## Background
Schools and clubs that own our perforated metal construction kit want to use it in programming lessons. They need a four-wheel robot car in kit form, which pupils from ten years up bolt together, program and steer from a phone by radio. It should look like a racing car, since a bare platform does not sell.

## Goals
- Drive at 0.25 m/s or more on a level floor at 6 V, and turn on the spot.
- Climb a 5 mm cable and pass over objects 12 mm high between its wheels.
- Drive for 90 minutes on one set of household cells, 6 V nominal.
- Let a pupil change the cells with only a screwdriver, and lift out the controller by hand, with the bodywork left on.
- Run into walls without the wheels or electronics taking the first blow.

## Constraints
- 1,000 cars a year.
- At most 300 mm long, 200 mm wide, 130 mm high and 1.4 kg with cells.
- Controller: BBC micro:bit, 51.6 x 42 x 1.6 mm, forty edge contacts at 1.27 mm pitch, 3 V. Its lamps and buttons stay in view and in reach.
- Kit system: 4 mm holes on a 10 mm grid, M3.5 screws.
- A finger pressing down on the bodywork with 3 N leaves no lasting bend.
- Dry indoor floors. Edges to EN 71-1. A jammed wheel must not overheat anything, and a switch on the car must stop the drives even when USB powers the controller.
- Works cost: aim for 45 euros without controller and cells.
- The maker is a metal toy firm with moulding, machining, press, sheet, wood, plating and paint shops. It buys castings, springs, textiles, printed goods, fasteners, motors and assembled electronics from regular suppliers.

---

## What the floor asks of the wheels
I size the drive at the mass limit. 1.4 kg is 3.4 N a wheel.

Two driven wheels and a castor would save two motors. But a castor ball of 10 mm radius that carries a third of the weight needs 4.6 N x tan 60° = 7.9 N to climb 5 mm. Two jammed motors of the kind chosen below push at most 6.6 N. Steered front wheels would climb, but cannot turn on the spot. So I drive all four wheels and steer by running the two sides at different speeds.

The price is scrubbing. With a wheelbase of 110 mm and a track of 149 mm, each wheel must push 110/√(110² + 149²) = 0.59 of its friction force. At a friction of 0.8 to 1.0 and a radius of 35.5 mm that is 0.058 to 0.072 N m. A longer wheelbase would raise it.

The wheel is 71 mm across. The lowest points are the screw ends under the lower deck, 14.5 mm above the floor. A 60 mm wheel would leave 9 mm.

## Four cheap gearmotors
A brushed can motor with a 120:1 plastic gearbox gives 0.147 N m at 1 A. With all four stalled on fresh cells each gets 0.57 A, so 0.08 N m. The 48:1 version would give 0.032 N m, too little to turn. At 80 rpm rolling, the car does 0.30 m/s. Metal gearboxes cost several euros more each, four times over, and the cost aim rules them out.

The shaft runs directly in the two case walls, 18.7 mm apart over their outer faces, and the tyre's centre is 20.7 mm outside the case. The outer wall carries about 3.4 x (20.7 + 18.7)/18.7 = 7.2 N in rolling. In a turn on the spot the floor's side push of up to 2.8 N adds 2.8 x 35.5/18.7 = 5.3 N.

## Two decks with the motors between
A single deck with motors slung beneath would save about 150 g, but leaves the motors and leads open to whatever the car drives over. I use two equal perforated decks, 190 x 110 mm, 30 mm apart on eight nylon standoffs, with six more between the end plates. A 25 mm gap would not do: the gear case is 22.4 mm high and lies over a 1.2 mm bracket foot and 2.4 mm screw heads, 26 mm in all.

An angle rail on each side holds two gearmotors, with their cans pointing to the middle of the car. Tabs on the decks carry standoffs between the wheels.

## Why the sheet is 1 mm
The longest free strip is in the roof. Taken alone, it sees 3 N x 67 mm = 201 N mm at its second hole. Beside a 4 mm hole, a 10 mm strip of 1 mm sheet has a section modulus of 1.0 mm³, so 201 MPa. DC01 may yield anywhere from 140 to 280 MPa, so the strip needs its neighbours. With elbow and pillar it spans 170 mm between rear post and pillar standoff, and 3 N gives at most 3 x 170/4 = 128 N mm, so 128 MPa. In 0.8 mm sheet that would be 199 MPa. In 1.5 mm, decks and end plates would gain about 245 g and take the car from my sum of 1.26 kg to 1.5 kg, over the limit. The motor rails are 1.2 mm.

## Cells and controller on top
Four AA cells give 6 V. The car draws about 0.5 A rolling, so some 1.5 Ah lasts three hours; AAA cells, at about 0.6 Ah, would miss the 90 minutes. The bought box, 69 x 64 x 19 mm, would be better protected between the decks. But the motors' shafts and plugs leave only 52 to 55 mm of width there, and changing cells would mean taking the upper deck off. It lies on top at the front, on the ends of two carrier bolts and the heads of two more, leaning 3.3°. Two clips hold it, each with one screw from above.

The controller stands upright in an edge socket on the driver board, with its lamps facing forward. Lying rearward it would cover the motor terminals. Upright, the car is 114 mm high.

## Bumpers, wing and bodywork from few tools
One end plate serves five times: two at each end, and once as the wing. It is 180 mm wide, past the tyres' 175 mm. At 150 mm, the width over the decks' tabs, a tyre would stand some 13 mm outside it and meet a wall first at a steep slant. The front pair reaches 8.5 mm ahead of the hoop and 39 mm ahead of the tyres, so it meets a wall ahead first. At the rear the wing overhangs the bumpers by 10 mm.

At 1,000 cars, shared dies serve the cost aim. One die makes seven nine-hole strips a car: cross strips, pillars and roof strips. Another makes the four slotted strips. Their bends lie square to the strip, so left and right are the same piece. The slots take up what hand bending leaves.

The decks go to a turret press. A die that cut all 220 small holes and the outline at once would shear about 3,480 mm of edge, roughly 1 MN, for 2,000 pieces a year. The rails are cut and folded without a die. Small steel parts are tumbled and large ones brushed to break their edges, then painted; the clips are zinc plated.

## Wheels
The tyre is a hollow natural-rubber ring with 2 mm walls, compression moulded. Solid, four tyres would add about 0.25 kg and break the mass limit. The polypropylene hub is injection moulded. It sits on the shaft's flats, and a screw draws it onto the shaft's end.

## Current, fuses and wires
The driver board has two channels, one a side. A jammed motor draws up to 0.8 A, and the thermal fuse on its can trips at 0.7 A. A 1.5 A resetting fuse guards the board. On fresh cells the rail sags to 4.3 V with four motors stalled, which still leaves 1 V above the controller's 3.3 V regulator. On half-used cells it sags to about 4.3 x 0.06/0.08 = 3.2 V, and the controller may restart: the driver board must limit the motors' current.

Eight motor wires pass through one grommet of 9 mm bore to four keyed plugs. Loops of slack let the upper deck be held 60 mm up while the motors are plugged in. The right-hand pairs cross over, because those motors face the other way.

## Order of assembly
End plates, rails, motors and standoffs go on the lower deck. The upper deck is built aside with its carrier, board and wires, plugged in and screwed down. Hoop and roof follow as one group, then the wing, controller, battery box and wheels. Cells and controller come out again with the roof on.

## Check against the brief
- Speed: met, 0.30 against 0.25 m/s.
- Turn on the spot: met on fresh cells, 0.08 against 0.072 N m. Missed on grippy floors with half-used cells, which give about 0.06; the car then turns in arcs. Turning draws up to 0.49 A a motor, above the 0.35 A its fuse holds, and four motors then draw 1.96 A against the board fuse's 1.5 A, so it is for seconds only. The tyres must get a less grippy rubber, to be tried on school floors: at a friction of 0.7 a turn takes 0.051 N m, and climbing the cable, whose 31° slope the front and rear wheels share, needs about tan 15.5° = 0.3.
- 5 mm cable: met. The front pair needs 4.1 N; the rear pair alone pushes 4.5 N on fresh cells, and the front motors help. On half-used cells each pair gives 3.4 N; with all four driving it needs 1.9 N.
- 12 mm objects: met, 14.5 mm.
- 90 minutes: to be tested; about three hours expected.
- Cells and controller: met. Two screws free the box; the controller pulls out upward.
- Walls: met. Ahead, the bumpers touch first; in reverse the wing does. At a steep slant the ears of the end plates do: they lie ahead of the front tyres and behind the rear ones, and reach 2 mm further out. Damage to be tested.
- Size: met, 269 x 180 x 114 mm against 300 x 200 x 130 mm.
- Mass: met. My sum of the pieces is about 1.26 kg against 1.4 kg, which the specification states, to be settled by weighing.
- Controller: met. The buttons stand 91 mm up and the lamps 82 to 99 mm, behind a battery box that ends at 82 mm. Its Bluetooth radio serves the phone. Kit grid: met in the decks and straight strips; the hoop, the clips, the end plates' noses and ears, and the motor rails also have holes off it. M3.5 screws: missed in part, as standoffs, motors, board, clips and wing take M3, and the wheels 2.2 mm tapping screws. Gearmotors and stock standoffs come for M3, so I ask the buyer: may these screws stay?
- 3 N press: met, at most 128 MPa in the roof against 140 MPa.
- EN 71-1 edges: to be tested.
- Jammed wheel: missed. With all four wheels stalled against a wall, each motor draws 0.57 A, which may never trip its fuse. The driver board must cut off a side whose current stays high for longer than a turn; limit and time need a heating test, and the sensing costs extra.
- Switch: met; either of the two cuts the drives, also on USB, which a blocking diode keeps from them.
- Racing look: wing, hoop and roof provide it; pupils must judge.
- Building by ten-year-olds: not shown; a trial must cover the hand bending.
- Cost: not costed; to be summed against 45 euros before release. Shared dies and plastic gearboxes serve it.

Weak spots I accept:
- The roof is no handle: half of 1.4 kg on one pillar, 43 mm from its weakest hole, gives about 295 MPa and would bend it.
- The controller stands a few millimetres above the bodywork, so a rollover reaches it.
- The clips are mild steel and take a set if bent further. Scatter in the carrier bolts' length takes some of their preload.
- The tyre's inner edge stretches by about 80% as it leaves the mould core, to be watched at the first moulding.

## Stalled motors and grippy tyres
The model that follows does not yet have the cut-off, the current limit or the new rubber. All three hold up its release; the rubber fits the same mould.

design.py (build123d, millimetres) builds the pieces and their assembly, and ends with product, the parts list, where each made piece names the folder of its shop programs. Its other words: bodies: what moves as one, the first standing still; joins: how the copies of a body hold; joints: a tree, each at 0 in the pose drawn; stops: copies that meet at the end of a range; rolls: how it runs on the floor; cables: drawn only; order: each copy with the way it comes from, and how far; show: about six seconds of the product at work; along: threaded on before the wire is fixed; yearly: how many are made in a year; spec: the ratings, loads, sizes and flows of such a product; drives: what moves each axis. Part 1 of 2:

FILE: design.py
"""Four-wheel robot car from a perforated steel construction kit. The nose points to -x, the left side is -y."""

import itertools
from math import asin, atan, copysign, cos, degrees, radians, sin, sqrt, tan

from build123d import *


LEFT, RIGHT = -1, 1
SIDES = (LEFT, RIGHT)
ON_FLOOR = (Align.CENTER, Align.CENTER, Align.MIN)
HANGING = (Align.CENTER, Align.CENTER, Align.MAX)
FROM_LEFT = (Align.MIN, Align.CENTER)

# ---------------------------------------------------------------- the kit
pitch = 10
sheet = 1
hole_d = 4
strip_w = 10
corner_r = 1.5
bend_r = 1
edge_break = 0.2  # what the brushes take off the cut edges of the parts that are too large to tumble

# ---------------------------------------------------------------- fasteners
kit_d, kit_pitch = 3.5, 0.6
kit_head_d, kit_head_h, kit_head_r = 6, 2.4, 1.2
kit_nut_af, kit_nut_h = 6, 2.8  # ISO 4032
kit_short, kit_long, tip_chamfer = 6, 12, 0.35
m3_d, m3_pitch, m3_clear = 3, 0.5, 3.2
m3_head_d, m3_head_h = 5.5, 2  # ISO 1207
m3_nut_af, m3_nut_h = 5.5, 2.4  # ISO 4032
lock_nut_h = 4  # ISO 10511
m3_short, m3_clip, m3_motor, m3_wing = 8, 6, 25, 30
standoff_af, post_af, tapped_depth = 5.5, 5, 9
spacer_d, spacer_bore = 7, 3.6
deck_gap, hoop_gap, post_h, wing_gap = 30, 20, 30, 20
carrier_gap, board_gap = 6, 3

# ---------------------------------------------------------------- decks and end plates
ground_clearance = 18.5
deck_columns, deck_rows = 19, 11
deck_l, deck_w = deck_columns * pitch, deck_rows * pitch
tab_l, tab_columns, tab_rows = 35, 3, 2
body_w = deck_w + 2 * tab_rows * pitch
end_x = (deck_l - pitch) / 2
nose_x, nose_r, nose_half, ear_x = 39.5, 140, 46, 4
end_w, ear_tip_x = 180, 10  # the ears reach past the tyres and end square
nose_holes_x, nose_slot_x, nose_slot_l = 33.5, 25, 45
ear_slot = ((23, 33.5), (13.5, 58.5))
ear_holes = ((27, 47), (22.5, 55.5))
lower_top = ground_clearance + sheet
upper_z = lower_top + deck_gap
upper_top = upper_z + sheet
end_top = upper_top + sheet
end_bolt_ys = (-50, -30, -10, 10, 30, 50)
corner_standoff, tab_standoff = (80, 50), (10, 70)
cable_x, cable_hole_d = 20, 12  # under the driver board

# ---------------------------------------------------------------- wheels
wheelbase, track, axle_z = 110, 149, 35.5
tyre_r, tyre_half, tyre_wall = 35.5, 13, 2  # over the lugs
crown_r, shoulder, sidewall_r, crown_fall = 35, (33.5, 10), 30.5, 0.03
well_r, well_lip = 15.6, 3.5
seat_r, seat_top, seat_end, flange_slope = 14.2, 5.5, -9, 0.1  # the tyre's sleeve sits between the hub's face and its step
step_r, step_end, step_lead = 18.2, -14.5, 1  # the step carries the tyre's inboard wall
tyre_stretch = 0.15  # on the radius, at the seat and at the step
key_count, key_d, key_h = 4, 1.6, 0.6
lug_count, lug_h, lug_l = 15, 0.7, 10.4
finger_w, finger_from, finger_to = 3.2, 2.5, 8.5
seam_w, seam_h = 0.4, 0.15
pip_d, pip_rise, shoulder_pip, side_pip_r, side_pip_count = 0.9, 0.3, (32, 12.1), 20, 4
wheel_clock = 156
hub_r, hub_face_z, hub_dish, hub_wall = 15, 7.3, 3, 2
cap_r, cap_h = 4.5, 1
cap_stem_d, cap_stem_l, cap_stem_wall, cap_grip = 6.5, 4, 0.7, 0.08
window_count, window_in, window_out = 8, (5.9, 0.6), (9.4, 2.1)
barrel_wall, root_r = 1.3, 0.5
boss_r, socket_depth, socket_play, socket_floor = 5.2, 7, 0.1, 2  # the play is at the mouth
rib_r, rib_grip, rib_gap, rib_l, rib_lead = 0.5, 0.05, 3, 3, 1.2  # the grip is on each side
wheel_screw_d, wheel_screw_l, wheel_screw_head, wheel_screw_clear = 2.2, 9.5, (4.2, 1.8), 2.5
draft = 0.6
dish_z, flange_z = hub_face_z - hub_dish, seat_top + flange_slope
sleeve_r, bead_r = seat_r - tyre_stretch, step_r - tyre_stretch
bore_r, key_r = seat_r - barrel_wall, seat_r + key_h - key_d / 2

# ---------------------------------------------------------------- gearmotors, the straight 120:1 type with a 7 mm shaft
gear_nose, gear_tail, gear_h, gear_w = 11.2, 25.8, 22.4, 18.7
collar_end, can_end, can_d, can_flats = 37, 51.5, 20, 15
gear_bolt_x, gear_bolt_gap, nub_x, nub_d, lug_x = 20.5, 17.5, 11, 4, 13.7
shaft_d, shaft_flats, shaft_l, shaft_flat_l, shaft_pilot = 7, 4.8, 36.7, 8, (1.7, 9)
output_gear_d, output_gear_w, running_play = 19.6, 3, 0.1
motor_socket_x, motor_card, protector = 47, (9, 13, 1), (4.5, 3.2, 0.9)
ph_pitch, ph_socket, ph_plug, ph_pin, ph_key, ph_floor = 2, (5.9, 4.5, 6), (4.8, 3.4, 6.8), (0.5, 3.5), 1, 1.5  # JST PH, two ways
rail_y, rail_l, rail_h, rail_foot = deck_w / 2, 160, deck_gap, 20
rail_arch, rail_arch_pitch = (60, 6), 105  # length and height of the openings under the wall, between and beside its feet
rail_t, rail_bolt_xs, rail_bolt_y, rail_relief = 1.2, (-70, -50, 50, 70), 40, (15, 1)
shaft_hole_d, nub_hole_d, gear_bolt_hole_d = 8, 4.6, 3.4
motor_y = rail_y - rail_t - gear_w / 2
shaft_end_z = motor_y + shaft_l / 2 - track / 2
boss_z = shaft_end_z - socket_depth

# ---------------------------------------------------------------- carrier for battery and board
long_holes, cross_holes = 15, 9
carrier_y, cross_x = 30, -60
carrier_x = (long_holes - 1) * pitch / 2
cross_y = (cross_holes - 1) * pitch / 2
carrier_z = upper_top + carrier_gap
carrier_top = carrier_z + sheet
cross_top = carrier_top + sheet

# ---------------------------------------------------------------- battery box, 4 x AA with switch
box_l, box_w, box_h, box_r, box_wall = 69, 64, 19, 1.5, 1.4
box_rear_x, lid_h = -18.5, 8.5
catch_y, catch_z, catch_w, catch_h = 15.8, 3.4, 6.5, 3
cell_d, cell_l, cell_pitch = 14.3, 50.3, 15  # IEC R6
plate_t, plate_w, pip_h, spring_l = 0.4, 10, 0.5, 4.5
bay_front = -box_l + box_wall
bay_rear = bay_front + 2 * plate_t + pip_h + spring_l + cell_l
switch_x, switch_y, switch_travel = -5.5, -20, 3
switch_size, knob_w, knob_h = (5, 12, 5), 3.5, 2.5
lead_y, lead_z = 20, 11
# The box lies on the ends of the two front carrier bolts and on the heads of the cross strip's two, which makes it lean; the clips bear between them.
front_rest = Vector(-carrier_x + kit_d / 2 - tip_chamfer, 0, upper_z + kit_long)
rear_rest = Vector(cross_x + kit_head_d / 2 - kit_head_r, 0, cross_top + kit_head_h)
box_slope = (front_rest.Z - rear_rest.Z) / (rear_rest.X - front_rest.X)
box_place = Pos(box_rear_x, 0, rear_rest.Z - (box_rear_x - rear_rest.X) * box_slope) * Rot(0, degrees(atan(box_slope)), 0)
clip_t, clip_web, clip_reach = sheet, 7.5, 12.5
clip_post_h, clip_post_stud, clip_post_depth = 8, 8, 6
clip_z = cross_top + board_gap + clip_post_h
clip_rise = rear_rest.Z + (rear_rest.X - cross_x + strip_w / 2) * box_slope + box_h * sqrt(1 + box_slope**2) - clip_z
clip_preload = 3.5  # degrees by which the top leg is bent further than it sits: about 15 N a clip

# ---------------------------------------------------------------- driver board and controller
board_front, board_rear, board_w, board_t, board_r = -14, 48, 68, 1.6, 3
board_bolt_x, board_spare_x = 10, 44
board_z = carrier_top + board_gap
board_rests, rest_h = ((0, 0), (40, 0)), board_z - upper_top  # under the edge socket and the terminals
board_top = board_z + board_t
terminal_pitch, terminal_depth, terminal_h, port_z = 5, 7.6, 10.5, 3.6
terminal_pin_d, terminal_drill = 1, 1.3
terminal_x, terminal_ys = 42, (-19.6, -7.2, 7.2, 19.6)
power_terminal = (26.8, -28.5)
board_switch, board_switch_pitch, board_switch_drill = (17.6, -29.2), 2.54, 1
board_switch_size, board_switch_travel = (3.6, 8.5, 4), 2
socket_l, socket_front, socket_rear, socket_h, socket_slot = 58, -2.3, 5, 15, 6.6  # 40-way micro:bit edge socket
socket_peg_y, socket_peg_x = 27, 1.3
card_x, card_w, card_h, card_t, card_r = 1, 51.6, 42, 1.6, 3
ring_xs, ring_y = (-21.6, -11.4, 0, 11.4, 21.6), 6.8
lamp_pitch, lamp_y = 4, 20
button_x, button_y, button_w, button_h = 20, 21, 6.2, 3.2
card_place = Plane((card_x, 0, board_top + socket_h - socket_slot), x_dir=(0, -1, 0), z_dir=(-1, 0, 0)).location
wire_d = 1.5
wire_bend_r, wire_stack, wire_floor, lane_x, lane_l, lane_ys = 3.2 * wire_d, wire_d + 0.3, 2.5, 40, 18, (5.5, 8)
slack_r, slack_xs = 7, (-26, 44)  # the loops between the decks let the upper deck rise 80 mm
grommet_d, grommet_bore, grommet_lip = 16, 9, 1.5

# ---------------------------------------------------------------- hoop, pillars, roof and wing
hoop_standoff, pillar_standoff = (-100, 40), (-70, 50)
hoop_r, hoop_close_pitch = 65, 7
joggle_from, joggle_angle = 5.2, 18
# Besides the long strip the kit has two straight ones, with nine holes and with a slot. They come flat, and the builder bends them by hand.
# A course is rows of (flat run, radius, angle) along the middle of the sheet.
strip_holes, slotted_l, slot_l = 9, 52, 42
strip_l = (strip_holes - 1) * pitch
pillar_course, pillar_splay = [(23, 50, 37)], 2
roof_course, roof_splay = [(4, 100, 12), (1, 270, 10)], 7.9
elbow_r, bar_ahead, bar_r = 17, 10.5, 600
post_x, post_y = end_x + pitch, cross_y
post_top = end_top + post_h
wing_z = post_top + 2 * sheet + wing_gap


def joggle(rise):
    """The course of two opposite bends that lift a strip by rise."""
    radius = bend_r + sheet / 2
    ramp = (abs(rise) - 2 * radius * (1 - cos(radians(joggle_angle)))) / sin(radians(joggle_angle))
    return [(0, radius, copysign(joggle_angle, rise)), (ramp, radius, -copysign(joggle_angle, rise))]


def course_length(course):
    return sum(run + radius * radians(abs(angle)) for run, radius, angle in course)


def frame_at(course, s):
    """The plane of the sheet at length s along its course."""
    x = z = slope = 0
    for run, radius, angle in course:
        flat = min(s, run)
        x, z, s = x + flat * cos(slope), z + flat * sin(slope), s - flat
        turn, r = copysign(min(s / radius, radians(abs(angle))), angle), copysign(radius, angle)
        x, z = x + r * (sin(slope + turn) - sin(slope)), z + r * (cos(slope) - cos(slope + turn))
        slope, s = slope + turn, max(s - abs(turn) * radius, 0)
    return Plane((x + s * cos(slope), 0, z + s * sin(slope)), x_dir=(cos(slope), 0, sin(slope)), z_dir=(-sin(slope), 0, cos(slope)))


def hole_at(course, along):
    return frame_at(course, along).location


def on_side(side, plane):
    """The place of a plane of the right side, or its mirror image. All bends lie square to their strips, so one piece serves both sides."""
    origin, x_dir, z_dir = (Vector(v.X, side * v.Y, v.Z) for v in (plane.origin, plane.x_dir, plane.z_dir))
    return Plane(origin, x_dir=x_dir, z_dir=z_dir).location


def bend_into(start, radius, plane):
    """The course from start, by one bend, into a plane."""
    angle = atan(-plane.z_dir.dot(start.x_dir) / plane.z_dir.dot(start.z_dir))
    knee = (plane.origin - start.origin).dot(plane.z_dir) / start.x_dir.dot(plane.z_dir)
    return [(knee - radius * tan(abs(angle) / 2), radius, degrees(angle))]


# The pillar's third hole lies on its standoff, which a washer lifts to the height of the hoop.
hoop_z = end_top + hoop_gap + sheet / 2
pillar_start = Plane(Pos(*pillar_standoff, hoop_z) * Rot(0, 0, pillar_splay) * Pos(-2 * pitch, 0))
pillar_top = Plane(pillar_start.location * hole_at(pillar_course, strip_l) * Pos(0, 0, sheet))

# The three roof strips start level on the rear cross strip, and bow up toward the front.
roof_z = post_top + 1.5 * sheet
roof_middle_start = Plane(Pos(post_x, 0, roof_z) * Rot(0, 0, 180))
roof_side_start = Plane(Pos(post_x, post_y, roof_z) * Rot(0, 0, 180 - roof_splay))
roof_peak = Plane(roof_middle_start.location * hole_at(roof_course, strip_l))
roof_corner = Plane(roof_side_start.location * hole_at(roof_course, strip_l) * Pos(0, 0, sheet))

# The elbow is swung on its bolt so that its far end lies flat on the roof strip.
elbow_start = Plane(pillar_top.origin, x_dir=pillar_top.z_dir.cross(roof_corner.z_dir).cross(pillar_top.z_dir), z_dir=pillar_top.z_dir)
elbow_course = bend_into(elbow_start, elbow_r, roof_corner)
roof_bolt = Plane(elbow_start.location * hole_at(elbow_course, slotted_l)).shift_origin(roof_corner.origin)
bar_bolt = Plane(roof_bolt.location * Pos(-bar_ahead, 0))

# One roof bar lies under its elbow and one on top, with the middle strip between their inner ends. Their bolts flex them a little.
bar_way = roof_peak.z_dir.cross(bar_bolt.origin - roof_peak.origin).cross(roof_peak.z_dir).normalized()
bar_mean = roof_peak.z_dir + bar_bolt.z_dir
bar_start = Plane(roof_peak.origin, x_dir=bar_way, z_dir=bar_way.cross(bar_mean).cross(bar_way))
bar_course = bend_into(bar_start, bar_r, bar_bolt)

# Each hoop arc runs through its standoff and the pillar's first hole, and ends on the car's centre line. It is alike at both ends, so one serves both sides.
hoop_end = pillar_start.origin
hoop_chord = Vector(hoop_end.X, hoop_end.Y) - Vector(hoop_standoff)
hoop_centre = Vector(hoop_standoff) + hoop_chord / 2 + Vector(hoop_chord.Y, -hoop_chord.X).normalized() * sqrt(hoop_r**2 - hoop_chord.length**2 / 4)
hoop_from, hoop_seat, hoop_to = (asin((y - hoop_centre.Y) / hoop_r) for y in (0, hoop_standoff[1], hoop_end.Y))
hoop_middle = (hoop_from + hoop_to) / 2
hoop_half, hoop_seat_hole = hoop_r * (hoop_to - hoop_middle), hoop_r * (hoop_seat - hoop_middle)
hoop_joggle = joggle(sheet)


def hoop_point(s):
    """The place at length s from the arc's middle, seen from its centre of curvature; x runs toward the nearer end."""
    return Rot(0, 0, -degrees(s / hoop_r)) * Pos(-hoop_r, 0) * Rot(0, 0, copysign(90, s))


joggle_places = [hoop_point(end * (hoop_half - joggle_from - course_length(hoop_joggle))) for end in (-1, 1)]
# The right arc laps over the left one at the nose, and lies one washer higher.
hoop_places = [Pos(hoop_centre.X, side * hoop_centre.Y, hoop_z + (side == RIGHT) * sheet) * Rot(0, 0, -side * degrees(hoop_middle)) for side in SIDES]


# ================================================================ flat steel parts
def flat_part(blank, brushed=True):
    with BuildPart() as part:
        extrude(blank, amount=sheet)
        if brushed:
            chamfer(part.edges().filter_by(Plane.XY), edge_break)
    return part.part


def make_deck():
    with BuildSketch() as blank:
        Rectangle(deck_l, deck_w)
        Rectangle(tab_l, body_w)
        fillet(blank.vertices(), corner_r)
        with GridLocations(pitch, pitch, deck_columns, deck_rows):
            Circle(hole_d / 2, mode=Mode.SUBTRACT)
        with GridLocations(0, deck_w + tab_rows * pitch, 1, 2), GridLocations(pitch, pitch, tab_columns, tab_rows):
            Circle(hole_d / 2, mode=Mode.SUBTRACT)
        with Locations((cable_x, 0)):
            Circle(cable_hole_d / 2, mode=Mode.SUBTRACT)
    return flat_part(blank.sketch)


def end_plate_blank():
    """Bumper and wing. The origin is the middle hole of the row that is bolted down."""
    flank_x = nose_x - nose_r + sqrt(nose_r**2 - nose_half**2)
    with BuildSketch() as blank:
        with BuildLine():
            nose = ThreePointArc((flank_x, -nose_half), (nose_x, 0), (flank_x, nose_half))
            TangentArc(nose @ 1, (ear_tip_x, end_w / 2), tangent=nose % 1)
            TangentArc(nose @ 0, (ear_tip_x, -end_w / 2), tangent=-(nose % 0))
            back = [(ear_tip_x, end_w / 2), (ear_x, end_w / 2), (ear_x, deck_w / 2), (-pitch / 2, deck_w / 2)]
            Polyline(*back, *[(x, -y) for x, y in reversed(back)])
        make_face()
        fillet(blank.vertices().filter_by_position(Axis.X, -pitch, ear_tip_x + 0.1), corner_r)
        with Locations((pitch / 2, 0)), GridLocations(pitch, pitch, 2, deck_rows):
            Circle(hole_d / 2, mode=Mode.SUBTRACT)
        with Locations((nose_holes_x, 0)), GridLocations(0, pitch, 1, 3):
            Circle(hole_d / 2, mode=Mode.SUBTRACT)
        with Locations((nose_slot_x, 0)):
            SlotCenterToCenter(nose_slot_l, hole_d, rotation=90, mode=Mode.SUBTRACT)
        for side in SIDES:
            inner, outer = (Vector(x, side * y) for x, y in ear_slot)
            SlotCenterPoint((inner + outer) / 2, outer, hole_d, mode=Mode.SUBTRACT)
            with Locations(*[(x, side * y) for x, y in ear_holes]):
                Circle(hole_d / 2, mode=Mode.SUBTRACT)
    return blank.sketch


def make_end_plate():
    return flat_part(end_plate_blank())


def flat_strip_blank(holes):
    with BuildSketch() as blank:
        SlotCenterToCenter((holes - 1) * pitch, strip_w)
        with GridLocations(pitch, 0, holes, 1):
            Circle(hole_d / 2, mode=Mode.SUBTRACT)
    return blank.sketch


def make_long_strip():
    return flat_part(flat_strip_blank(long_holes))


def make_cross_strip():
    return flat_part(flat_strip_blank(cross_holes), brushed=False)


# ================================================================ bent steel parts
def strip_blank(slotted):
    """The outline of the kit's nine-hole strip, or of its slotted strip, from the first hole."""
    length = slotted_l if slotted else strip_l
    with BuildSketch(mode=Mode.PRIVATE) as blank:
        SlotCenterPoint((length / 2, 0), (length, 0), strip_w)
        if slotted:
            SlotCenterPoint((length - slot_l / 2, 0), (length, 0), hole_d, mode=Mode.SUBTRACT)
    return blank.sketch


def bent_strip(course, slotted=False):
    """A strip with square bends: its flats extruded, its bends revolved, then its holes."""
    blank, bend_ends = strip_blank(slotted), [course_length(course[:k + 1]) for k in range(len(course))]
    bend_starts = [start + run for start, (run, _, _) in zip([0, *bend_ends], course)]
    with BuildPart() as strip:
        for start, end in zip([-strip_w, *bend_ends], [*bend_starts, strip_l + strip_w]):
            with BuildSketch(frame_at(course, start)):
                add(blank.moved(Pos(-start, 0)))
                Rectangle(end - start, 2 * strip_w, align=FROM_LEFT, mode=Mode.INTERSECT)
            extrude(amount=sheet / 2, both=True)
        for start, (_, radius, angle) in zip(bend_starts, course):
            frame = frame_at(course, start)
            with BuildSketch(Plane(frame.origin, x_dir=frame.y_dir, z_dir=frame.x_dir)):
                Rectangle(strip_w, sheet)
                if slotted:
                    Rectangle(hole_d, sheet, mode=Mode.SUBTRACT)
            revolve(axis=Axis(frame.from_local_coords((0, 0, copysign(radius, angle))), (0, -copysign(1, angle), 0)), revolution_arc=abs(angle))
        with Locations(*[hole_at(course, k * pitch) for k in range(1 if slotted else strip_holes)]):
            Cylinder(hole_d / 2, 3 * sheet, mode=Mode.SUBTRACT)
    return strip.part


def make_pillar():
    return bent_strip(pillar_course)


def make_elbow():
    return bent_strip(elbow_course, slotted=True)


def make_roof_strip():
    return bent_strip(roof_course)


def make_roof_bar():
    return bent_strip(bar_course, slotted=True)


def hoop_blank(extra=0):
    """The arc in plan. The extra lengthens each end by what its joggle takes up."""
    stations = [0, *[end * s for s in (hoop_close_pitch, hoop_seat_hole, hoop_half + extra) for end in (-1, 1)]]
    with BuildSketch(mode=Mode.PRIVATE) as blank:
        with BuildLine(mode=Mode.PRIVATE):
            middle = ThreePointArc(*[hoop_point(k * (hoop_half + extra)).position for k in (-1, 0, 1)])
        SlotArc(middle, strip_w)
        with Locations(*[hoop_point(s) for s in stations]):
            Circle(hole_d / 2, mode=Mode.SUBTRACT)
    return blank.sketch


def joggled_end(plan, place, course):
    reach, end = 2 * strip_w, course_length(course)
    marks = [0, course_length(course[:1]), end - course_length(course[:1]), end, reach]
    with BuildPart(mode=Mode.PRIVATE) as part:
        with BuildSketch(Plane(place * Rot(90, 0, 0))):
            with BuildLine():
                skins = []
                for offset_z in (sheet / 2, -sheet / 2):
                    def skin(s):
                        point = frame_at(course, s).from_local_coords((0, 0, offset_z))
                        return point.X, point.Z
                    for k, (a, b) in enumerate(zip(marks, marks[1:])):
                        Line(skin(a), skin(b)) if k % 2 else ThreePointArc(skin(a), skin((a + b) / 2), skin(b))
                    skins.append((skin(0), skin(reach)))
                for top, bottom in zip(*skins):
                    Line(top, bottom)
            make_face()
        extrude(amount=strip_w, both=True)
        extrude(plan, amount=3 * sheet, both=True, mode=Mode.INTERSECT)
    return part.part


def make_hoop_arc():
    """Both ends are joggled up by one thickness, to lie on a strip."""
    plan = hoop_blank()
    ends = [joggled_end(plan, place, hoop_joggle) for place in joggle_places]
    with BuildPart() as arc:
        extrude(plan, amount=sheet / 2, both=True)
        with Locations(*joggle_places):
            Box(2 * strip_w, 2 * strip_w, 2 * sheet, align=(Align.MIN, Align.CENTER, Align.CENTER), mode=Mode.SUBTRACT)
        add(ends)
    return arc.part


def make_battery_clip():
    """A Z: the foot's hole is the origin, and the top leg reaches along +x over the battery box."""
    web = clip_web - clip_t
    with BuildPart() as clip:
        with BuildSketch(Plane.XZ) as section:
            Polygon((-strip_w / 2, 0), (clip_web, 0), (clip_web, clip_rise), (clip_reach + strip_w / 2, clip_rise),
                    (clip_reach + strip_w / 2, clip_rise + clip_t), (web, clip_rise + clip_t), (web, clip_t), (-strip_w / 2, clip_t), align=None)
            for corner, radius in (((web, clip_t), bend_r), ((clip_web, clip_rise), bend_r), ((clip_web, 0), bend_r + clip_t), ((web, clip_rise + clip_t), bend_r + clip_t)):
                fillet(section.vertices().sort_by_distance(corner)[0], radius)
        extrude(amount=strip_w, both=True)
        with BuildSketch():
            SlotCenterPoint((clip_reach / 2, 0), (clip_reach, 0), strip_w - 0.02)
            with Locations((0, 0), (clip_reach, 0)):
                Circle(hole_d / 2, mode=Mode.SUBTRACT)
        extrude(amount=2 * clip_rise, both=True, mode=Mode.INTERSECT)
        with Locations((clip_web, 0, (clip_rise + clip_t) / 2)):
            Cylinder(hole_d / 2, 3 * clip_t, rotation=(0, 90, 0), mode=Mode.SUBTRACT)
    return clip.part


def rail_outline(depth):
    """The wall from the side, with both feet hanging depth below it. Each gearmotor has holes for its shaft, its locating nub and two screws.
    The top edge props the upper deck. Its ends fall away from the standoffs, so that the deck can give to the bend's tolerance."""
    end, (fall_l, fall) = rail_l / 2, rail_relief
    with BuildSketch(mode=Mode.PRIVATE) as outline:
        Polygon((-end, -depth), (end, -depth), (end, rail_h - fall), (end - fall_l, rail_h), (fall_l - end, rail_h), (-end, rail_h - fall), align=None)
        with Locations((0, rail_arch[1])), GridLocations(rail_arch_pitch, 0, 3, 1):
            Rectangle(rail_arch[0], rail_h, align=(Align.CENTER, Align.MAX), mode=Mode.SUBTRACT)
        fillet(outline.vertices().filter_by_position(Axis.Y, -rail_h, rail_h - fall / 2), corner_r)
        fillet(outline.vertices().group_by(Axis.Y)[-1], rail_h)
        for x, y, d in ((0, 0, shaft_hole_d), (nub_x, 0, nub_hole_d), *[(gear_bolt_x, k * gear_bolt_gap / 2, gear_bolt_hole_d) for k in (-1, 1)]):
            with Locations((0, axle_z - lower_top + y)), GridLocations(wheelbase - 2 * x, 0, 2, 1):
                Circle(d / 2, mode=Mode.SUBTRACT)
    return outline.sketch


def make_motor_rail():
    """An angle whose wall stands on y = 0, flush with the deck's edge, and whose two feet point to +y."""
    outline = Plane.XZ * rail_outline(pitch)
    with BuildPart() as rail:
        with BuildSketch(Plane.YZ) as section:
            Polygon((0, 0), (rail_foot, 0), (rail_foot, rail_t), (rail_t, rail_t), (rail_t, rail_h), (0, rail_h), align=None)
            fillet(section.vertices().sort_by_distance((rail_t, rail_t))[0], bend_r)
            fillet(section.vertices().sort_by_distance((0, 0))[0], bend_r + rail_t)
        extrude(amount=rail_l / 2, both=True)
        extrude(outline, amount=2 * rail_foot, both=True, mode=Mode.INTERSECT)
        fillet(rail.edges().filter_by(Axis.Z).group_by(Axis.Y)[-1], corner_r)
        with Locations(*[(x, rail_y - rail_bolt_y) for x in rail_bolt_xs]):
            Cylinder(hole_d / 2, 3 * rail_t, mode=Mode.SUBTRACT)
    return rail.part


# ================================================================ wheel; its axis is z, and +z is outboard
def tyre_section():
    """The tyre's cross-section as a solid: the tread, mirrored about the seam, both sidewalls, the outboard well and the bore."""
    with BuildSketch(mode=Mode.PRIVATE) as section:
        with BuildLine() as outline:
            crown = TangentArc((crown_r, 0), shoulder, tangent=(-crown_fall, 1))
            edge = TangentArc(crown @ 1, (sidewall_r, tyre_half - 0.4), tangent=crown % 1)
            mirror(about=Plane.XZ)
            Polyline(edge @ 1, (well_r + 0.3, tyre_half), (well_r, flange_z), (sleeve_r, seat_top), (sleeve_r, -tyre_half), (sidewall_r, -(edge @ 1).Y))
            fillet(outline.vertices().sort_by_distance((well_r, tyre_half))[0], well_lip)
        make_face()
    return section.sketch


def tyre_lug():
    """A U of two fingers that point at the seam, and a bar that runs out over the shoulder. The car stands on the fingers."""
    with BuildPart(mode=Mode.PRIVATE) as lug:
        with BuildSketch(Plane.XZ):
            with BuildLine():
                top = TangentArc((tyre_r, finger_from), (shoulder[0] + lug_h, shoulder[1] + 0.2), tangent=(-crown_fall, 1))
                edge = TangentArc(top @ 1, (sidewall_r + 0.3, tyre_half - 0.3), tangent=top % 1)
                Polyline(edge @ 1, (sidewall_r - 1, tyre_half - 1), (sidewall_r - 1, 0), (tyre_r, 0), top @ 0)
            make_face()
        revolve(axis=Axis.Z)
        with BuildSketch(Plane.YZ) as plan:
            with Locations((0, finger_from + 0.05)):
                Rectangle(lug_l, tyre_half, align=(Align.CENTER, Align.MIN))
            Rectangle(lug_l - 2 * finger_w, finger_to, align=(Align.CENTER, Align.MIN), mode=Mode.SUBTRACT)
            fillet(plan.vertices().group_by(Axis.Y)[0], finger_w / 2 - 0.1)
        extrude(amount=2 * tyre_r, mode=Mode.INTERSECT)
    return lug.part


def vent_pip(r, z):
    """The stub that a vent of the mould leaves; its top lies pip_rise above z."""
    with BuildPart(mode=Mode.PRIVATE) as pip, Locations((r, 0, z + pip_rise)):
        Cone(pip_d / 2 + 0.1, pip_d / 2, 1.3, align=HANGING)
    return pip.part


def tyre_skin():
    """The tyre as a solid: what the mould's cavity holds."""
    lug, section = tyre_lug(), tyre_section()
    between_lugs, on_sidewall = vent_pip(*shoulder_pip), vent_pip(side_pip_r, tyre_half - 0.1)
    with BuildPart(mode=Mode.PRIVATE) as skin:
        revolve(Plane.XZ * section, axis=Axis.Z)
        with BuildSketch(Plane.XZ):
            Polygon((crown_r - 0.1, -seam_w), (crown_r + seam_h, 0), (crown_r - 0.1, seam_w), align=None)
        revolve(axis=Axis.Z)
        half = [Rot(0, 0, (k + step) * 360 / lug_count) * feature for feature, step in ((lug, 0), (between_lugs, 0.5)) for k in range(lug_count)]
        half += [Rot(0, 0, (k + 0.5) * 360 / side_pip_count) * on_sidewall for k in range(side_pip_count)]
        add(half + [Rot(0, 0, 180 / lug_count) * Rot(180, 0, 0) * feature for feature in half])
    return skin.part


def make_tyre():
    """A hollow rubber ring, open on the inboard side between its sleeve and its bead. Grooves in the sleeve take the hub's keys."""
    skin, section = tyre_skin(), tyre_section()
    with BuildPart() as tyre:
        add(skin)
        with BuildSketch(Plane.XZ):
            add(section)
            offset(amount=-tyre_wall)
            with Locations((0, seat_end)):
                Rectangle(bead_r, tyre_half, align=(Align.MIN, Align.MAX))
        revolve(axis=Axis.Z, mode=Mode.SUBTRACT)
        with PolarLocations(key_r, key_count):
            Cylinder(key_d / 2, 2 * tyre_half, mode=Mode.SUBTRACT)
    return tyre.part


def hub_blank():
    """The turned shape of the hub: the cap's seat, dished face, the tyre's seat and step, and boss."""
    slope, under_dish, under_rim, under_step = tan(radians(draft)), dish_z - hub_wall, seat_top - 0.6, seat_end - barrel_wall - flange_slope
    with BuildPart(mode=Mode.PRIVATE) as blank:
        with BuildSketch(Plane.XZ):
            with BuildLine() as outline:
                Line((0, dish_z), (cap_r, dish_z))
                ThreePointArc((cap_r, dish_z), (9, dish_z + 2), (hub_r - 1.2, hub_face_z))
                rim = TangentArc((hub_r - 1.2, hub_face_z), (hub_r, hub_face_z - 1.2), tangent=(1, 0))
                Polyline(rim @ 1, (hub_r, flange_z), (seat_r, seat_top), (seat_r, seat_end), (step_r - step_lead, seat_end - flange_slope),
                         (step_r, seat_end - 2 * step_lead), (step_r, step_end), (step_r - barrel_wall, step_end), (step_r - barrel_wall - 0.1, under_step),
                         (bore_r, under_step), (bore_r - (under_rim - under_step) * slope, under_rim),
                         (boss_r, under_dish), (boss_r - (under_dish - boss_z) * slope, boss_z), (0, boss_z), (0, dish_z))
                for corner in ((bore_r, under_rim), (step_r - barrel_wall, under_step), (seat_r, seat_end)):
                    fillet(outline.vertices().sort_by_distance(corner)[0], root_r)
            make_face()
        revolve(axis=Axis.Z)
    return blank.part


def make_hub():
    """A dished face with eight windows, a keyed seat for the tyre, and a boss that is screwed to the gearmotor's shaft."""
    slope, blank = tan(radians(draft)), hub_blank()
    with BuildPart() as hub:
        add(blank)
        # windows, wider toward the rim
        with BuildSketch(Plane.XY.offset(hub_face_z), mode=Mode.PRIVATE) as window:
            with BuildLine():
                (x0, r0), (x1, r1) = window_in, window_out
                flare = asin((r1 - r0) / (x1 - x0))
                inner, outer = ([(x - r * sin(flare), k * r * cos(flare)) for k in (1, -1)] for x, r in (window_in, window_out))
                ThreePointArc(inner[0], (x0 - r0, 0), inner[1])
                ThreePointArc(outer[0], (x1 + r1, 0), outer[1])
                for ends in zip(inner, outer):
                    Line(*ends)
            make_face()
        punch = extrude(window.sketch, amount=hub_dish + hub_wall + 0.5, dir=(0, 0, -1), mode=Mode.PRIVATE)
        with PolarLocations(0, window_count):
            add(punch, mode=Mode.SUBTRACT)
        # keys across the seat: they drive the tyre
        with Locations((0, 0, (seat_top + seat_end) / 2)), PolarLocations(key_r, key_count):
            Cylinder(key_d / 2, seat_top - seat_end + 1)
        # socket for the 7 mm shaft with two flats, with a lead-in; the screw draws its floor onto the shaft's end
        with BuildSketch(Plane.XY.offset(boss_z)):
            Circle(shaft_d / 2 + socket_play)
            Rectangle(shaft_d + 1, shaft_flats + 2 * socket_play, mode=Mode.INTERSECT)
        extrude(amount=socket_depth, taper=draft, mode=Mode.SUBTRACT)
        chamfer(hub.faces().sort_by(Axis.Z)[0].inner_wires()[0].edges(), 0.4)
        # four short ribs with tapered noses take the play off the flats
        with Locations((0, 0, shaft_end_z - rib_l)), GridLocations(rib_gap, shaft_flats + 2 * (rib_r - rib_grip), 2, 2):
            Cylinder(rib_r, rib_l + 0.5, align=ON_FLOOR)
            Cone(rib_r / 2, rib_r, rib_lead, align=HANGING)
        # the well for the screw and its driver; the cap's stem grips in its mouth
        with Locations((0, 0, dish_z)):
            well_l, mouth_r = dish_z - shaft_end_z - socket_floor, cap_stem_d / 2 - cap_grip / 2
            Cone(mouth_r - well_l * slope, mouth_r, well_l, align=HANGING, mode=Mode.SUBTRACT)
            Hole(wheel_screw_clear / 2)
        chamfer(hub.edges().filter_by(GeomType.CIRCLE).filter_by_position(Axis.Z, dish_z - 0.01, dish_z + 0.01).sort_by(SortBy.RADIUS)[0], 0.3)
    return hub.part


def make_hub_cap():
    """A bought dome plug; its rim bears on z = 0."""
    with BuildPart() as cap:
        with BuildSketch(Plane.XZ):
            with BuildLine():
                dome = TangentArc((0, cap_h), (cap_r, 0.2), tangent=(1, 0))
                stem_r = cap_stem_d / 2
                Polyline(dome @ 1, (cap_r, 0), (stem_r, 0), (stem_r - (cap_stem_l - 0.5) * tan(radians(draft)), 0.5 - cap_stem_l), (stem_r - 0.3, -cap_stem_l),
                         (stem_r - cap_stem_wall, -cap_stem_l), (stem_r - cap_stem_wall, 0), (0, 0), dome @ 0)
            make_face()
        revolve(axis=Axis.Z)
    return cap.part


# ================================================================ gearmotor, bought; the shaft is z, the can lies along +x
def across_can(x, d, flats):
    with BuildSketch(Plane.YZ.offset(x), mode=Mode.PRIVATE) as section:
        Circle(d / 2)
        Rectangle(d + 1, flats, mode=Mode.INTERSECT)
    return section.sketch


def make_gear_case():
    with BuildPart() as case:
        with BuildSketch() as plan:
            with Locations((-gear_nose, 0)):
                Rectangle(gear_nose + gear_tail, gear_h, align=FROM_LEFT)
            fillet(plan.vertices().group_by(Axis.X)[0], 4)
        extrude(amount=gear_w / 2, both=True)
        extrude(across_can(gear_tail, gear_h - 0.4, gear_w - 1.5), amount=collar_end - gear_tail)
        extrude(across_can(gear_tail, can_d, can_flats), amount=collar_end - gear_tail, mode=Mode.SUBTRACT)
        with Locations((-lug_x, 0)):
            Box(2 * (lug_x - gear_nose), 5, 2.5)
            Hole(1.4)
        with Locations((nub_x, 0, gear_w / 2)):
            Cylinder(nub_d / 2, 2, align=ON_FLOOR)
        with Locations((gear_bolt_x, 0)), GridLocations(0, gear_bolt_gap, 1, 2):
            Hole(m3_clear / 2)
        Hole((shaft_d + running_play) / 2)
        Cylinder(output_gear_d / 2 + 0.3, output_gear_w + 2 * running_play, mode=Mode.SUBTRACT)
    return case.part


def make_motor_can():
    with BuildPart() as can:
        extrude(across_can(gear_tail, can_d, can_flats), amount=can_end - gear_tail)
        with Locations(Plane.YZ.offset(can_end)):
            Cylinder(4.5, 1.8, align=ON_FLOOR)
            Cylinder(1, 2.5, align=ON_FLOOR)
    return can.part


def make_motor_socket():
    """The small card on the can's flat, z = 0, with the motor's resetting thermal fuse and a keyed JST PH header."""
    length, width, height = ph_socket
    with BuildPart() as socket:
        Box(*motor_card, align=ON_FLOOR)
        with Locations((0, 0, motor_card[2])):
            Box(length, width, height, align=ON_FLOOR)
            with Locations((0, -(width + motor_card[1]) / 4)):
                Box(*protector, align=ON_FLOOR)
        with Locations((0, 0, motor_card[2] + ph_floor)):
            Box(*ph_plug, align=ON_FLOOR, mode=Mode.SUBTRACT)
            with Locations((0, width / 2)):
                Box(ph_key + 0.2, 2 * ph_key, height, align=ON_FLOOR, mode=Mode.SUBTRACT)
            with GridLocations(ph_pitch, 0, 2, 1):
                Cylinder(ph_pin[0] / 2, ph_pin[1], align=ON_FLOOR)
    return socket.part


def make_motor_plug():
    """JST PHR-2; its nose is z = 0."""
    length, width, height = ph_plug
    with BuildPart() as plug:
        Box(length, width, height, align=ON_FLOOR)
        chamfer(plug.edges().group_by(Axis.Z)[0], 0.3)
        with Locations((0, width / 2, 0.5)):
            Box(ph_key, ph_key, height - 0.5, align=ON_FLOOR)
        with Locations((0, 0, height)):
            Box(*ph_socket[:2], 1, align=HANGING)
        with GridLocations(ph_pitch, 0, 2, 1):
            Cylinder(ph_pin[0] / 2, height, align=ON_FLOOR, mode=Mode.SUBTRACT)
            with Locations((0, 0, ph_pin[1])):
                Cylinder(wire_d / 2 + 0.05, height, align=ON_FLOOR, mode=Mode.SUBTRACT)
    return plug.part


def make_output_shaft():
    """Each end has two flats and a pilot hole for the wheel's screw."""
    with BuildPart() as shaft:
        with BuildSketch():
            Circle(shaft_d / 2)
            Rectangle(shaft_d + 1, shaft_flats, mode=Mode.INTERSECT)
        extrude(amount=shaft_l / 2, both=True)
        chamfer(shaft.edges().group_by(Axis.Z)[0] + shaft.edges().group_by(Axis.Z)[-1], 0.3)
        Cylinder(shaft_d / 2, shaft_l - 2 * shaft_flat_l)
        Cylinder(output_gear_d / 2, output_gear_w)
        with Locations((0, 0, shaft_l / 2), (0, 0, -shaft_l / 2)):
            Cylinder(shaft_pilot[0] / 2, 2 * shaft_pilot[1], mode=Mode.SUBTRACT)
    return shaft.part


# ================================================================ battery box, bought; the origin is under its rear wall
def box_shell():
    with BuildPart(mode=Mode.PRIVATE) as shell:
        with Locations((-box_l / 2, 0)):
            Box(box_l, box_w, box_h, align=ON_FLOOR)
        fillet(shell.edges(), box_r)
        with Locations((-box_l / 2, 0, box_wall)):
            Box(box_l - 2 * box_wall, box_w - 2 * box_wall, box_h - 2 * box_wall, align=ON_FLOOR, mode=Mode.SUBTRACT)
    return shell.part


def make_battery_case():
    shell, seam = box_shell(), 0.1
    with BuildPart() as case:
        add(shell)
        with Locations((bay_front + box_l / 2, 0)):
            Box(box_l, 2 * box_w, lid_h + seam, align=ON_FLOOR, mode=Mode.SUBTRACT)
        with Locations((bay_rear + box_wall / 2, 0, box_wall + seam)):
            Box(box_wall, box_w - 2 * box_wall - 2 * seam, box_h - 2 * box_wall, align=ON_FLOOR)
        with Locations(((bay_front + bay_rear) / 2, 0, box_h - box_wall)), GridLocations(0, cell_pitch, 1, 4):
            Box(cell_l / 2, 4, box_h / 2 - box_wall - cell_d / 2, align=HANGING)
        with Locations((-box_l, 0, catch_z)), GridLocations(0, 2 * catch_y, 1, 2):
            Box(2 * box_wall, catch_w, catch_h, mode=Mode.SUBTRACT)
        with Locations((switch_x, switch_y + switch_travel / -2, box_h)):
            Box(knob_w + 0.4, knob_w + switch_travel, 2 * box_wall, mode=Mode.SUBTRACT)
        with Locations((0, lead_y, lead_z)):
            Box(3 * box_wall, 4 * wire_d, 1.6 * wire_d, mode=Mode.SUBTRACT)
    return case.part


def make_battery_lid():
    shell = box_shell()
    with BuildPart() as lid:
        add(shell)
        with Locations((bay_front + box_l / 2, 0)):
            Box(box_l, 2 * box_w, lid_h, align=ON_FLOOR, mode=Mode.INTERSECT)
        with Locations((bay_front + 0.5, 0, box_wall)), GridLocations(0, 2 * catch_y, 1, 2):
            Box(1, catch_w - 0.6, catch_z - box_wall, align=ON_FLOOR)
        with Locations((bay_front, 0, catch_z - catch_h / 2)), GridLocations(0, 2 * catch_y, 1, 2):
            Box(2, catch_w - 0.6, catch_h / 2, align=ON_FLOOR)
    return lid.part


def cell_contact(pips, springs):
    """A plate on x = 0 with a pip for each plus pole and a conical spring for each minus pole."""
    ys = [*pips, *springs]
    with BuildPart() as contact:
        with BuildSketch(Plane.YZ):
            RectangleRounded(max(ys) - min(ys) + plate_w, plate_w, 1)
        extrude(amount=plate_t)
        for y in pips:
            with Locations(Plane.YZ.offset(plate_t)), Locations((y, 0)):
                Cone(2.5, 2, pip_h, align=ON_FLOOR)
        for y in springs:
            with Locations(Plane.YZ.offset(plate_t)), Locations((y, 0)):
                Cone(4, 2.5, spring_l, align=ON_FLOOR)
                Cone(3.4, 1.9, spring_l, align=ON_FLOOR, mode=Mode.SUBTRACT)
    return contact.part


def make_cell_link():
    return cell_contact([-cell_pitch / 2], [cell_pitch / 2])


def make_plus_contact():
    return cell_contact([0], [])


def make_minus_contact():
    return cell_contact([], [0])


def make_cell():
    with BuildPart() as cell:
        Cylinder(cell_d / 2, cell_l - 1.2, align=ON_FLOOR)
        chamfer(cell.edges().filter_by(GeomType.CIRCLE), 0.4)
        Cylinder(2.55, cell_l, align=ON_FLOOR)
    return cell.part


def make_switch_body():
    with BuildPart() as body:
        Box(*switch_size, align=HANGING)
        Box(knob_w + 0.6, knob_w + switch_travel + 2, 1.6, align=HANGING, mode=Mode.SUBTRACT)
    return body.part


def make_switch_knob():
    with BuildPart() as knob:
        Box(knob_w, knob_w, box_wall + knob_h, align=ON_FLOOR)
        chamfer(knob.edges().group_by(Axis.Z)[-1], 0.3)
        with Locations((0, 0, -0.05)):
            Box(knob_w + 0.5, knob_w + 2, 1.5, align=HANGING)
        Box(knob_w, knob_w, 0.1, align=HANGING)
    return knob.part


# ================================================================ driver board and what stands on it
terminal_places = [Pos(*power_terminal) * Rot(0, 0, -90), *[Pos(terminal_x, y) for y in terminal_ys]]
board_holes = [(x, side * carrier_y) for x in (board_bolt_x, board_spare_x) for side in SIDES]


def make_driver_board():
    with BuildPart() as board:
        with BuildSketch():
            with Locations(((board_front + board_rear) / 2, 0)):
                RectangleRounded(board_rear - board_front, board_w, board_r)
            with Locations(*board_holes):
                Circle(m3_clear / 2, mode=Mode.SUBTRACT)
            with Locations(*terminal_places), GridLocations(0, terminal_pitch, 1, 2):
                Circle(terminal_drill / 2, mode=Mode.SUBTRACT)
            with Locations((card_x + socket_peg_x, 0)), GridLocations(0, 2 * socket_peg_y, 1, 2):
                Circle(terminal_drill / 2, mode=Mode.SUBTRACT)
            with Locations(board_switch), GridLocations(0, board_switch_pitch, 1, 3):
                Circle(board_switch_drill / 2, mode=Mode.SUBTRACT)
        extrude(amount=board_t)
    return board.part


def make_terminal_block():
    """Two-way screw terminal of 5 mm pitch; the wires enter from +x."""
    half, waist = terminal_depth / 2, 6.8
    with BuildPart() as block:
        with BuildSketch(Plane.XZ):
            Polygon((-half, 0), (half, 0), (half, waist), (half - 1.3, terminal_h), (1.3 - half, terminal_h), (-half, waist), align=None)
        extrude(amount=terminal_pitch, both=True)
        with GridLocations(0, terminal_pitch, 1, 2):
            Cylinder(terminal_pin_d / 2, board_t + 1.6, align=HANGING)
            with Locations((0, 0, terminal_h)):
                Cylinder(1.8, 2, align=HANGING, mode=Mode.SUBTRACT)
                Box(3.4, 0.6, 2.7, align=HANGING, mode=Mode.SUBTRACT)
            with Locations((half, 0, port_z)):
                Box(terminal_depth + 2, 3.6, 3.8, mode=Mode.SUBTRACT)
        with Locations((-half, 0, terminal_h)):
            Box(3, 0.8, 3.4, align=HANGING, mode=Mode.SUBTRACT)
    return block.part


def make_board_switch():
    width, length, height = board_switch_size
    with BuildPart() as switch:
        Box(width, length, height, align=ON_FLOOR)
        with GridLocations(0, board_switch_pitch, 1, 3):
            Box(0.4, 0.6, board_t + 1.4, align=HANGING)
        with Locations((0, 0, height)):
            Box(1.6, 1.5 + board_switch_travel, 1, mode=Mode.SUBTRACT)
        with Locations((0, 0, height - 1)):
            Box(2.6, 3 + board_switch_travel, 1.2, mode=Mode.SUBTRACT)
    return switch.part


def make_board_switch_knob():
    with BuildPart() as knob:
        Box(2.5, 2.9, 1.1)
        Box(1.5, 1.5, 4, align=ON_FLOOR)
    return knob.part


def make_edge_socket():
    """The controller's front face lies on x = 0."""
    with BuildPart() as socket:
        with Locations(((socket_front + socket_rear) / 2, 0)):
            Box(socket_rear - socket_front, socket_l, socket_h, align=ON_FLOOR)
        chamfer(socket.edges().group_by(Axis.Z)[-1], 0.3)
        with Locations((card_t / 2, 0, socket_h)):
            Box(card_t, card_w + 0.4, socket_slot, align=HANGING, mode=Mode.SUBTRACT)
        chamfer(socket.faces().sort_by(Axis.Z)[-1].inner_wires()[0].edges(), 0.6)
        with Locations((socket_peg_x, 0)):
            with GridLocations(0, 2 * socket_peg_y, 1, 2):
                Cylinder(terminal_pin_d / 2, board_t + 1, align=HANGING)
            with Locations((0, 0, 4)), GridLocations(0, socket_l, 1, 2):
                Box(3.4, 2, socket_h - 6, align=ON_FLOOR, mode=Mode.SUBTRACT)
    return socket.part


# ================================================================ controller, bought; its face is z = 0, its lower edge y = 0
def make_controller():
    with BuildPart() as card:
        with BuildSketch() as face:
            Rectangle(card_w, card_h, align=(Align.CENTER, Align.MIN))
            fillet(face.vertices(), card_r)
            with Locations(*[(x, ring_y) for x in ring_xs]):
                Circle(2, mode=Mode.SUBTRACT)
            with Locations((0, button_y)), GridLocations(card_w - 3, 0, 2, 1):
                Circle(0.5, mode=Mode.SUBTRACT)
        extrude(amount=-card_t)
        for x, y, size in ((14, 27, 6), (-14, 22, 5), (19, 15, 2), (15, 12, 2)):  # processor, USB chip, compass, accelerometer
            with Locations((x, y, -card_t)):
                Box(size, size, 0.9, align=HANGING)
    return card.part


def make_display_dot():
    with BuildPart() as dot:
        Box(0.9, 2, 0.7, align=ON_FLOOR)
    return dot.part


def make_button_body():
    with BuildPart() as body:
        Box(button_w, button_w, button_h, align=ON_FLOOR)
        with GridLocations(4.4, 4.4, 2, 2):
            Cylinder(0.5, button_h + 0.3, align=ON_FLOOR)
        with GridLocations(4.5, button_w + 1, 2, 2):
            Box(0.7, 1.2, 0.6, align=ON_FLOOR)
        with Locations((0, 0, button_h)):
            Cylinder(1.78, 0.4, align=HANGING, mode=Mode.SUBTRACT)
        with Locations((0, 0, button_h - 0.4)):
            Cylinder(2.25, 0.8, align=HANGING, mode=Mode.SUBTRACT)
    return body.part


def make_button_cap():
    with BuildPart() as cap:
        Cylinder(1.75, 1.2, align=ON_FLOOR)
        fillet(cap.edges().sort_by(Axis.Z)[-1], 0.3)
        Cylinder(1.75, 0.4, align=HANGING)
        with Locations((0, 0, -0.4)):
            Cylinder(2.2, 0.8, align=HANGING)
    return cap.part


def make_usb_socket():
    """Micro USB B; its mouth faces +y."""
    with BuildPart() as usb:
        with BuildSketch(Plane.XZ):
            RectangleRounded(7.5, 2.5, 0.6, align=(Align.CENTER, Align.MAX))
        extrude(amount=5.5)
        with Locations((0, 0, -1.25)):
            Box(6.9, 8, 1.85, mode=Mode.SUBTRACT)
    return usb.part


def make_battery_socket():
    """JST PH, two ways; its mouth faces +y."""
    with BuildPart() as jst:
        Box(7.9, 6, 5, align=(Align.CENTER, Align.MAX, Align.MAX))
        with Locations((0, 0, -2.5)):
            Box(6, 9, 3.4, mode=Mode.SUBTRACT)
        with Locations((0, 0, -5)):
            Box(2.6, 6, 3, mode=Mode.SUBTRACT)
    return jst.part


# ================================================================ screws, nuts, standoffs and spacers, bought
def screw(d, length, head_d, head_h, head_r, crossed):
    with BuildPart() as bolt:
        Cylinder(head_d / 2, head_h, align=ON_FLOOR)
        fillet(bolt.edges().sort_by(Axis.Z)[-1], head_r)
        Cylinder(d / 2, length, align=HANGING)
        chamfer(bolt.edges().sort_by(Axis.Z)[0], tip_chamfer)
        with Locations((0, 0, head_h)):
            Box(head_d, 0.8, 1, align=HANGING, mode=Mode.SUBTRACT)
            if crossed:
                Box(0.8, head_d / 2, 1.4, align=HANGING, mode=Mode.SUBTRACT)
    return bolt.part


def make_kit_screw(length):
    return screw(kit_d, length, kit_head_d, kit_head_h, kit_head_r, crossed=True)


def make_cheese_screw(length):
    return screw(m3_d, length, m3_head_d, m3_head_h, 0.4, crossed=False)


def make_hexagon(af, height, d, depth=None):
    """A nut, or with depth a standoff that is tapped at both ends."""
    corner = af / sqrt(3)
    with BuildPart() as hexagon:
        with BuildSketch():
            RegularPolygon(af / 2, 6, major_radius=False)
        extrude(amount=height)
        with BuildSketch(Plane.XZ):
            Polygon((0, 0), (af / 2 - 0.05, 0), (corner + 0.1, 0.35), (corner + 0.1, height - 0.35), (af / 2 - 0.05, height), (0, height), align=None)
        revolve(axis=Axis.Z, mode=Mode.INTERSECT)
        with Locations((0, 0, 0), (0, 0, height)):
            Cylinder(d / 2, 2 * (depth or height), mode=Mode.SUBTRACT)
    return hexagon.part


def make_lock_nut():
    """A nut with a nylon ring in its crown."""
    body = make_hexagon(m3_nut_af, m3_nut_h, m3_d)
    with BuildPart() as nut:
        Cylinder(m3_nut_af / 2 - 0.1, lock_nut_h, align=ON_FLOOR)
        fillet(nut.edges().sort_by(Axis.Z)[-1], 0.5)
        add(body)
        Hole(m3_d / 2)
    return nut.part

def make_wheel_screw():
    """A pan-head screw for plastics, with a pointed tip."""
    head_d, head_h = wheel_screw_head
    tip_l = 0.8 * wheel_screw_d
    with BuildPart() as bolt:
        Cylinder(head_d / 2, head_h, align=ON_FLOOR)
        fillet(bolt.edges().sort_by(Axis.Z)[-1], 0.7)
        Cylinder(wheel_screw_d / 2, wheel_screw_l - tip_l, align=HANGING)
        with Locations((0, 0, tip_l - wheel_screw_l)):
            Cone(0.2, wheel_screw_d / 2, tip_l, align=HANGING)
        with Locations((0, 0, head_h)), PolarLocations(0, 2, angular_range=180):
            Box(head_d / 2, 0.5, 1, align=HANGING, mode=Mode.SUBTRACT)
    return bolt.part


def make_clip_post():
    """A standoff that is tapped at its top and has a stud below."""
    body = make_hexagon(standoff_af, clip_post_h, m3_d)
    with BuildPart() as post:
        add(body)
        with Locations((0, 0, clip_post_h - clip_post_depth)):
            Cylinder(m3_d / 2, clip_post_h - clip_post_depth + clip_post_stud, align=HANGING)
        chamfer(post.edges().sort_by(Axis.Z)[0], 0.35)
    return post.part


def make_grommet():
    """It stands in the cable hole of the deck, whose underside is z = 0; the motors' plugs pass through it."""
    with BuildPart() as grommet:
        with Locations((0, 0, -grommet_lip), (0, 0, sheet)):
            Cylinder(grommet_d / 2, grommet_lip, align=ON_FLOOR)
        Cylinder(cable_hole_d / 2, sheet, align=ON_FLOOR)
        Hole(grommet_bore / 2)
        fillet(grommet.edges().group_by(Axis.Z)[0] + grommet.edges().group_by(Axis.Z)[-1], grommet_lip * 0.7)
    return grommet.part


def make_spacer(height, d=spacer_d, bore=spacer_bore):
    with BuildPart() as spacer:
        Cylinder(d / 2, height, align=ON_FLOOR)
        Hole(bore / 2)
    return spacer.part


# ================================================================ places
def both_sides(x, y):
    return [(x, side * y) for side in SIDES]


def four_corners(x, y):
    return both_sides(-x, y) + both_sides(x, y)


def head_up(points, z):
    return [Pos(x, y, z) * Rot(0, 0, 7 * x + 5 * y) for x, y in points]


def head_down(points, z):
    return [place * Rot(180, 0, 0) for place in head_up(points, z)]


def standing(points, z):
    return [Pos(x, y, z) for x, y in points]


def end_plates(z):
    return [Pos(-end_x, 0, z) * Rot(0, 0, 180), Pos(end_x, 0, z)]


WHEELS = {"front left": (-1, LEFT), "rear left": (1, LEFT), "rear right": (1, RIGHT), "front right": (-1, RIGHT)}
motor_places = [Plane((end * wheelbase / 2, side * motor_y, axle_z), x_dir=(-end, 0, 0), z_dir=(0, side, 0)).location for end, side in WHEELS.values()]
wheel_x_dir = (cos(radians(wheel_clock)), 0, sin(radians(wheel_clock)))
wheel_places = [Plane((end * wheelbase / 2, side * track / 2, axle_z), x_dir=wheel_x_dir, z_dir=(0, side, 0)).location for end, side in WHEELS.values()]
shaft_places = [place * Pos(0, 0, motor_y - track / 2) for place in wheel_places]
socket_places = [place * Pos(motor_socket_x, 0, -can_flats / 2) * Rot(180, 0, 0) for place in motor_places]
plug_places = [place * Pos(0, 0, motor_card[2] + ph_floor) for place in socket_places]
end_bolts = [(end * end_x, y) for end in (-1, 1) for y in end_bolt_ys]
deck_standoffs = four_corners(*corner_standoff) + four_corners(*tab_standoff)
ear_standoffs = [point for x, y in ear_holes for point in both_sides(-end_x - x, y)] + both_sides(end_x + ear_holes[1][0], ear_holes[1][1])
posts, clip_posts = both_sides(post_x, post_y), both_sides(cross_x, cross_y)
carrier_posts, board_posts = four_corners(carrier_x, carrier_y), both_sides(board_bolt_x, carrier_y)
hoop_nose = (hoop_places[0] * hoop_point(hoop_half)).position
hoop_ends = both_sides(hoop_end.X, hoop_end.Y)
washer_places = standing(both_sides(*pillar_standoff), upper_top) + standing([hoop_standoff], end_top) + standing(hoop_ends[1:], hoop_z + sheet / 2)
hoop_standoff_places = [Pos(x, y, end_top + (y > 0) * sheet) for x, y in both_sides(*hoop_standoff)] + standing(both_sides(*pillar_standoff), end_top)

# Bolted joints by group: the seats of the heads, and the grip between head and nut.
kit_bolts = {
    "lower ends": (head_up(end_bolts, lower_top + sheet), 2 * sheet),
    "rails": (head_up([point for x in rail_bolt_xs for point in both_sides(x, rail_bolt_y)], lower_top + rail_t), sheet + rail_t),
    "upper ends": (head_up(end_bolts, end_top), 2 * sheet),
    "cross strip": (head_up(both_sides(cross_x, carrier_y), cross_top), 2 * sheet),
    "hoop left": (head_up([(hoop_nose.X, 0)], hoop_z + 2.5 * sheet) + head_up(hoop_ends[:1], hoop_z + 1.5 * sheet), 2 * sheet),
    "hoop right": (head_up(hoop_ends[1:], hoop_z + 2.5 * sheet), 3 * sheet),
    "elbows": ([on_side(side, elbow_start) * Pos(0, 0, sheet / 2) for side in SIDES], 2 * sheet),
    "roof sides": ([on_side(side, roof_bolt) * Pos(0, 0, sheet / 2) for side in SIDES], 2 * sheet),
    "roof bars": ([on_side(side, bar_bolt) * Pos(0, 0, sheet + side * sheet / 2) for side in SIDES], 2 * sheet),
    "roof peak": ([roof_peak.location * Pos(0, 0, -1.5 * sheet) * Rot(180, 0, 0)], 3 * sheet),
    "roof tail": (head_up([(post_x, 0)], roof_z + sheet / 2), 2 * sheet),
}
carrier_bolts = {"carrier": (head_down(carrier_posts, upper_z), carrier_gap + 2 * sheet)}
motor_bolts = {name: ([place * Pos(gear_bolt_x, k * gear_bolt_gap / 2, gear_w / 2 + rail_t) for k in (-1, 1)], gear_w + rail_t) for name, place in zip(WHEELS, motor_places)}
board_bolts = {"board": (head_up(board_posts, board_top), board_top - carrier_z)}
standoff_screws = {
    "under decks": (head_down(deck_standoffs, ground_clearance) + head_down(ear_standoffs, lower_top), None),
    "over decks": (head_up(deck_standoffs, upper_top) + head_up(ear_standoffs, end_top), None),
    "under body": (head_down(both_sides(*hoop_standoff) + posts, upper_top) + head_down([*both_sides(*pillar_standoff), *board_rests], upper_z), None),
    "pillars": (head_up(both_sides(*pillar_standoff), end_top + hoop_gap + sheet), None),
    "hoop": ([place * Pos(0, 0, hoop_gap + sheet) * Rot(0, 0, 60) for place in hoop_standoff_places[:2]], None),
}
kit_nutted = kit_bolts | carrier_bolts


def seats(groups):
    return [seat for places, _ in groups.values() for seat in places]


def nut_places(groups):
    """Each nut stands on the far face of its joint."""
    return [seat * Pos(0, 0, -grip) * Rot(180, 0, 0) for places, grip in groups.values() for seat in places]


cell_ys = [(k - 1.5) * cell_pitch for k in range(4)]
cell_places = [box_place * (Pos(bay_front + plate_t + spring_l, y, box_h / 2) * Rot(0, 90, 0) if k % 2 else Pos(bay_rear - plate_t - spring_l, y, box_h / 2) * Rot(0, -90, 0)) for k, y in enumerate(cell_ys)]
rear_contacts = [box_place * Pos(bay_rear, y, box_h / 2) * Rot(0, 180, 0) for y in (cell_ys[0], 0, cell_ys[-1])]
link_places = [box_place * Pos(bay_front, side * cell_pitch, box_h / 2) for side in SIDES] + [rear_contacts[1]]
knob_place = box_place * Pos(switch_x, switch_y, box_h - box_wall)
on_board = Pos(0, 0, board_top)
board_knob_place = on_board * Pos(*board_switch, board_switch_size[2] - 1) * Pos(0, board_switch_travel / 2)
button_places = [card_place * Pos(side * button_x, button_y) for side in SIDES] + [card_place * Pos(-9.5, card_h - 4.5, -card_t) * Rot(180, 0, 0)]

if __name__ == "__main__":
    deck, end_plate, motor_rail, long_strip, cross_strip = make_deck(), make_end_plate(), make_motor_rail(), make_long_strip(), make_cross_strip()
    hoop_arc, pillar, elbow, roof_strip, roof_bar, clip = make_hoop_arc(), make_pillar(), make_elbow(), make_roof_strip(), make_roof_bar(), make_battery_clip()
    tyre, hub, hub_cap, wheel_screw = make_tyre(), make_hub(), make_hub_cap(), make_wheel_screw()
    motor_socket, motor_plug, clip_post = make_motor_socket(), make_motor_plug(), make_clip_post()
    gear_case, motor_can, output_shaft = make_gear_case(), make_motor_can(), make_output_shaft()
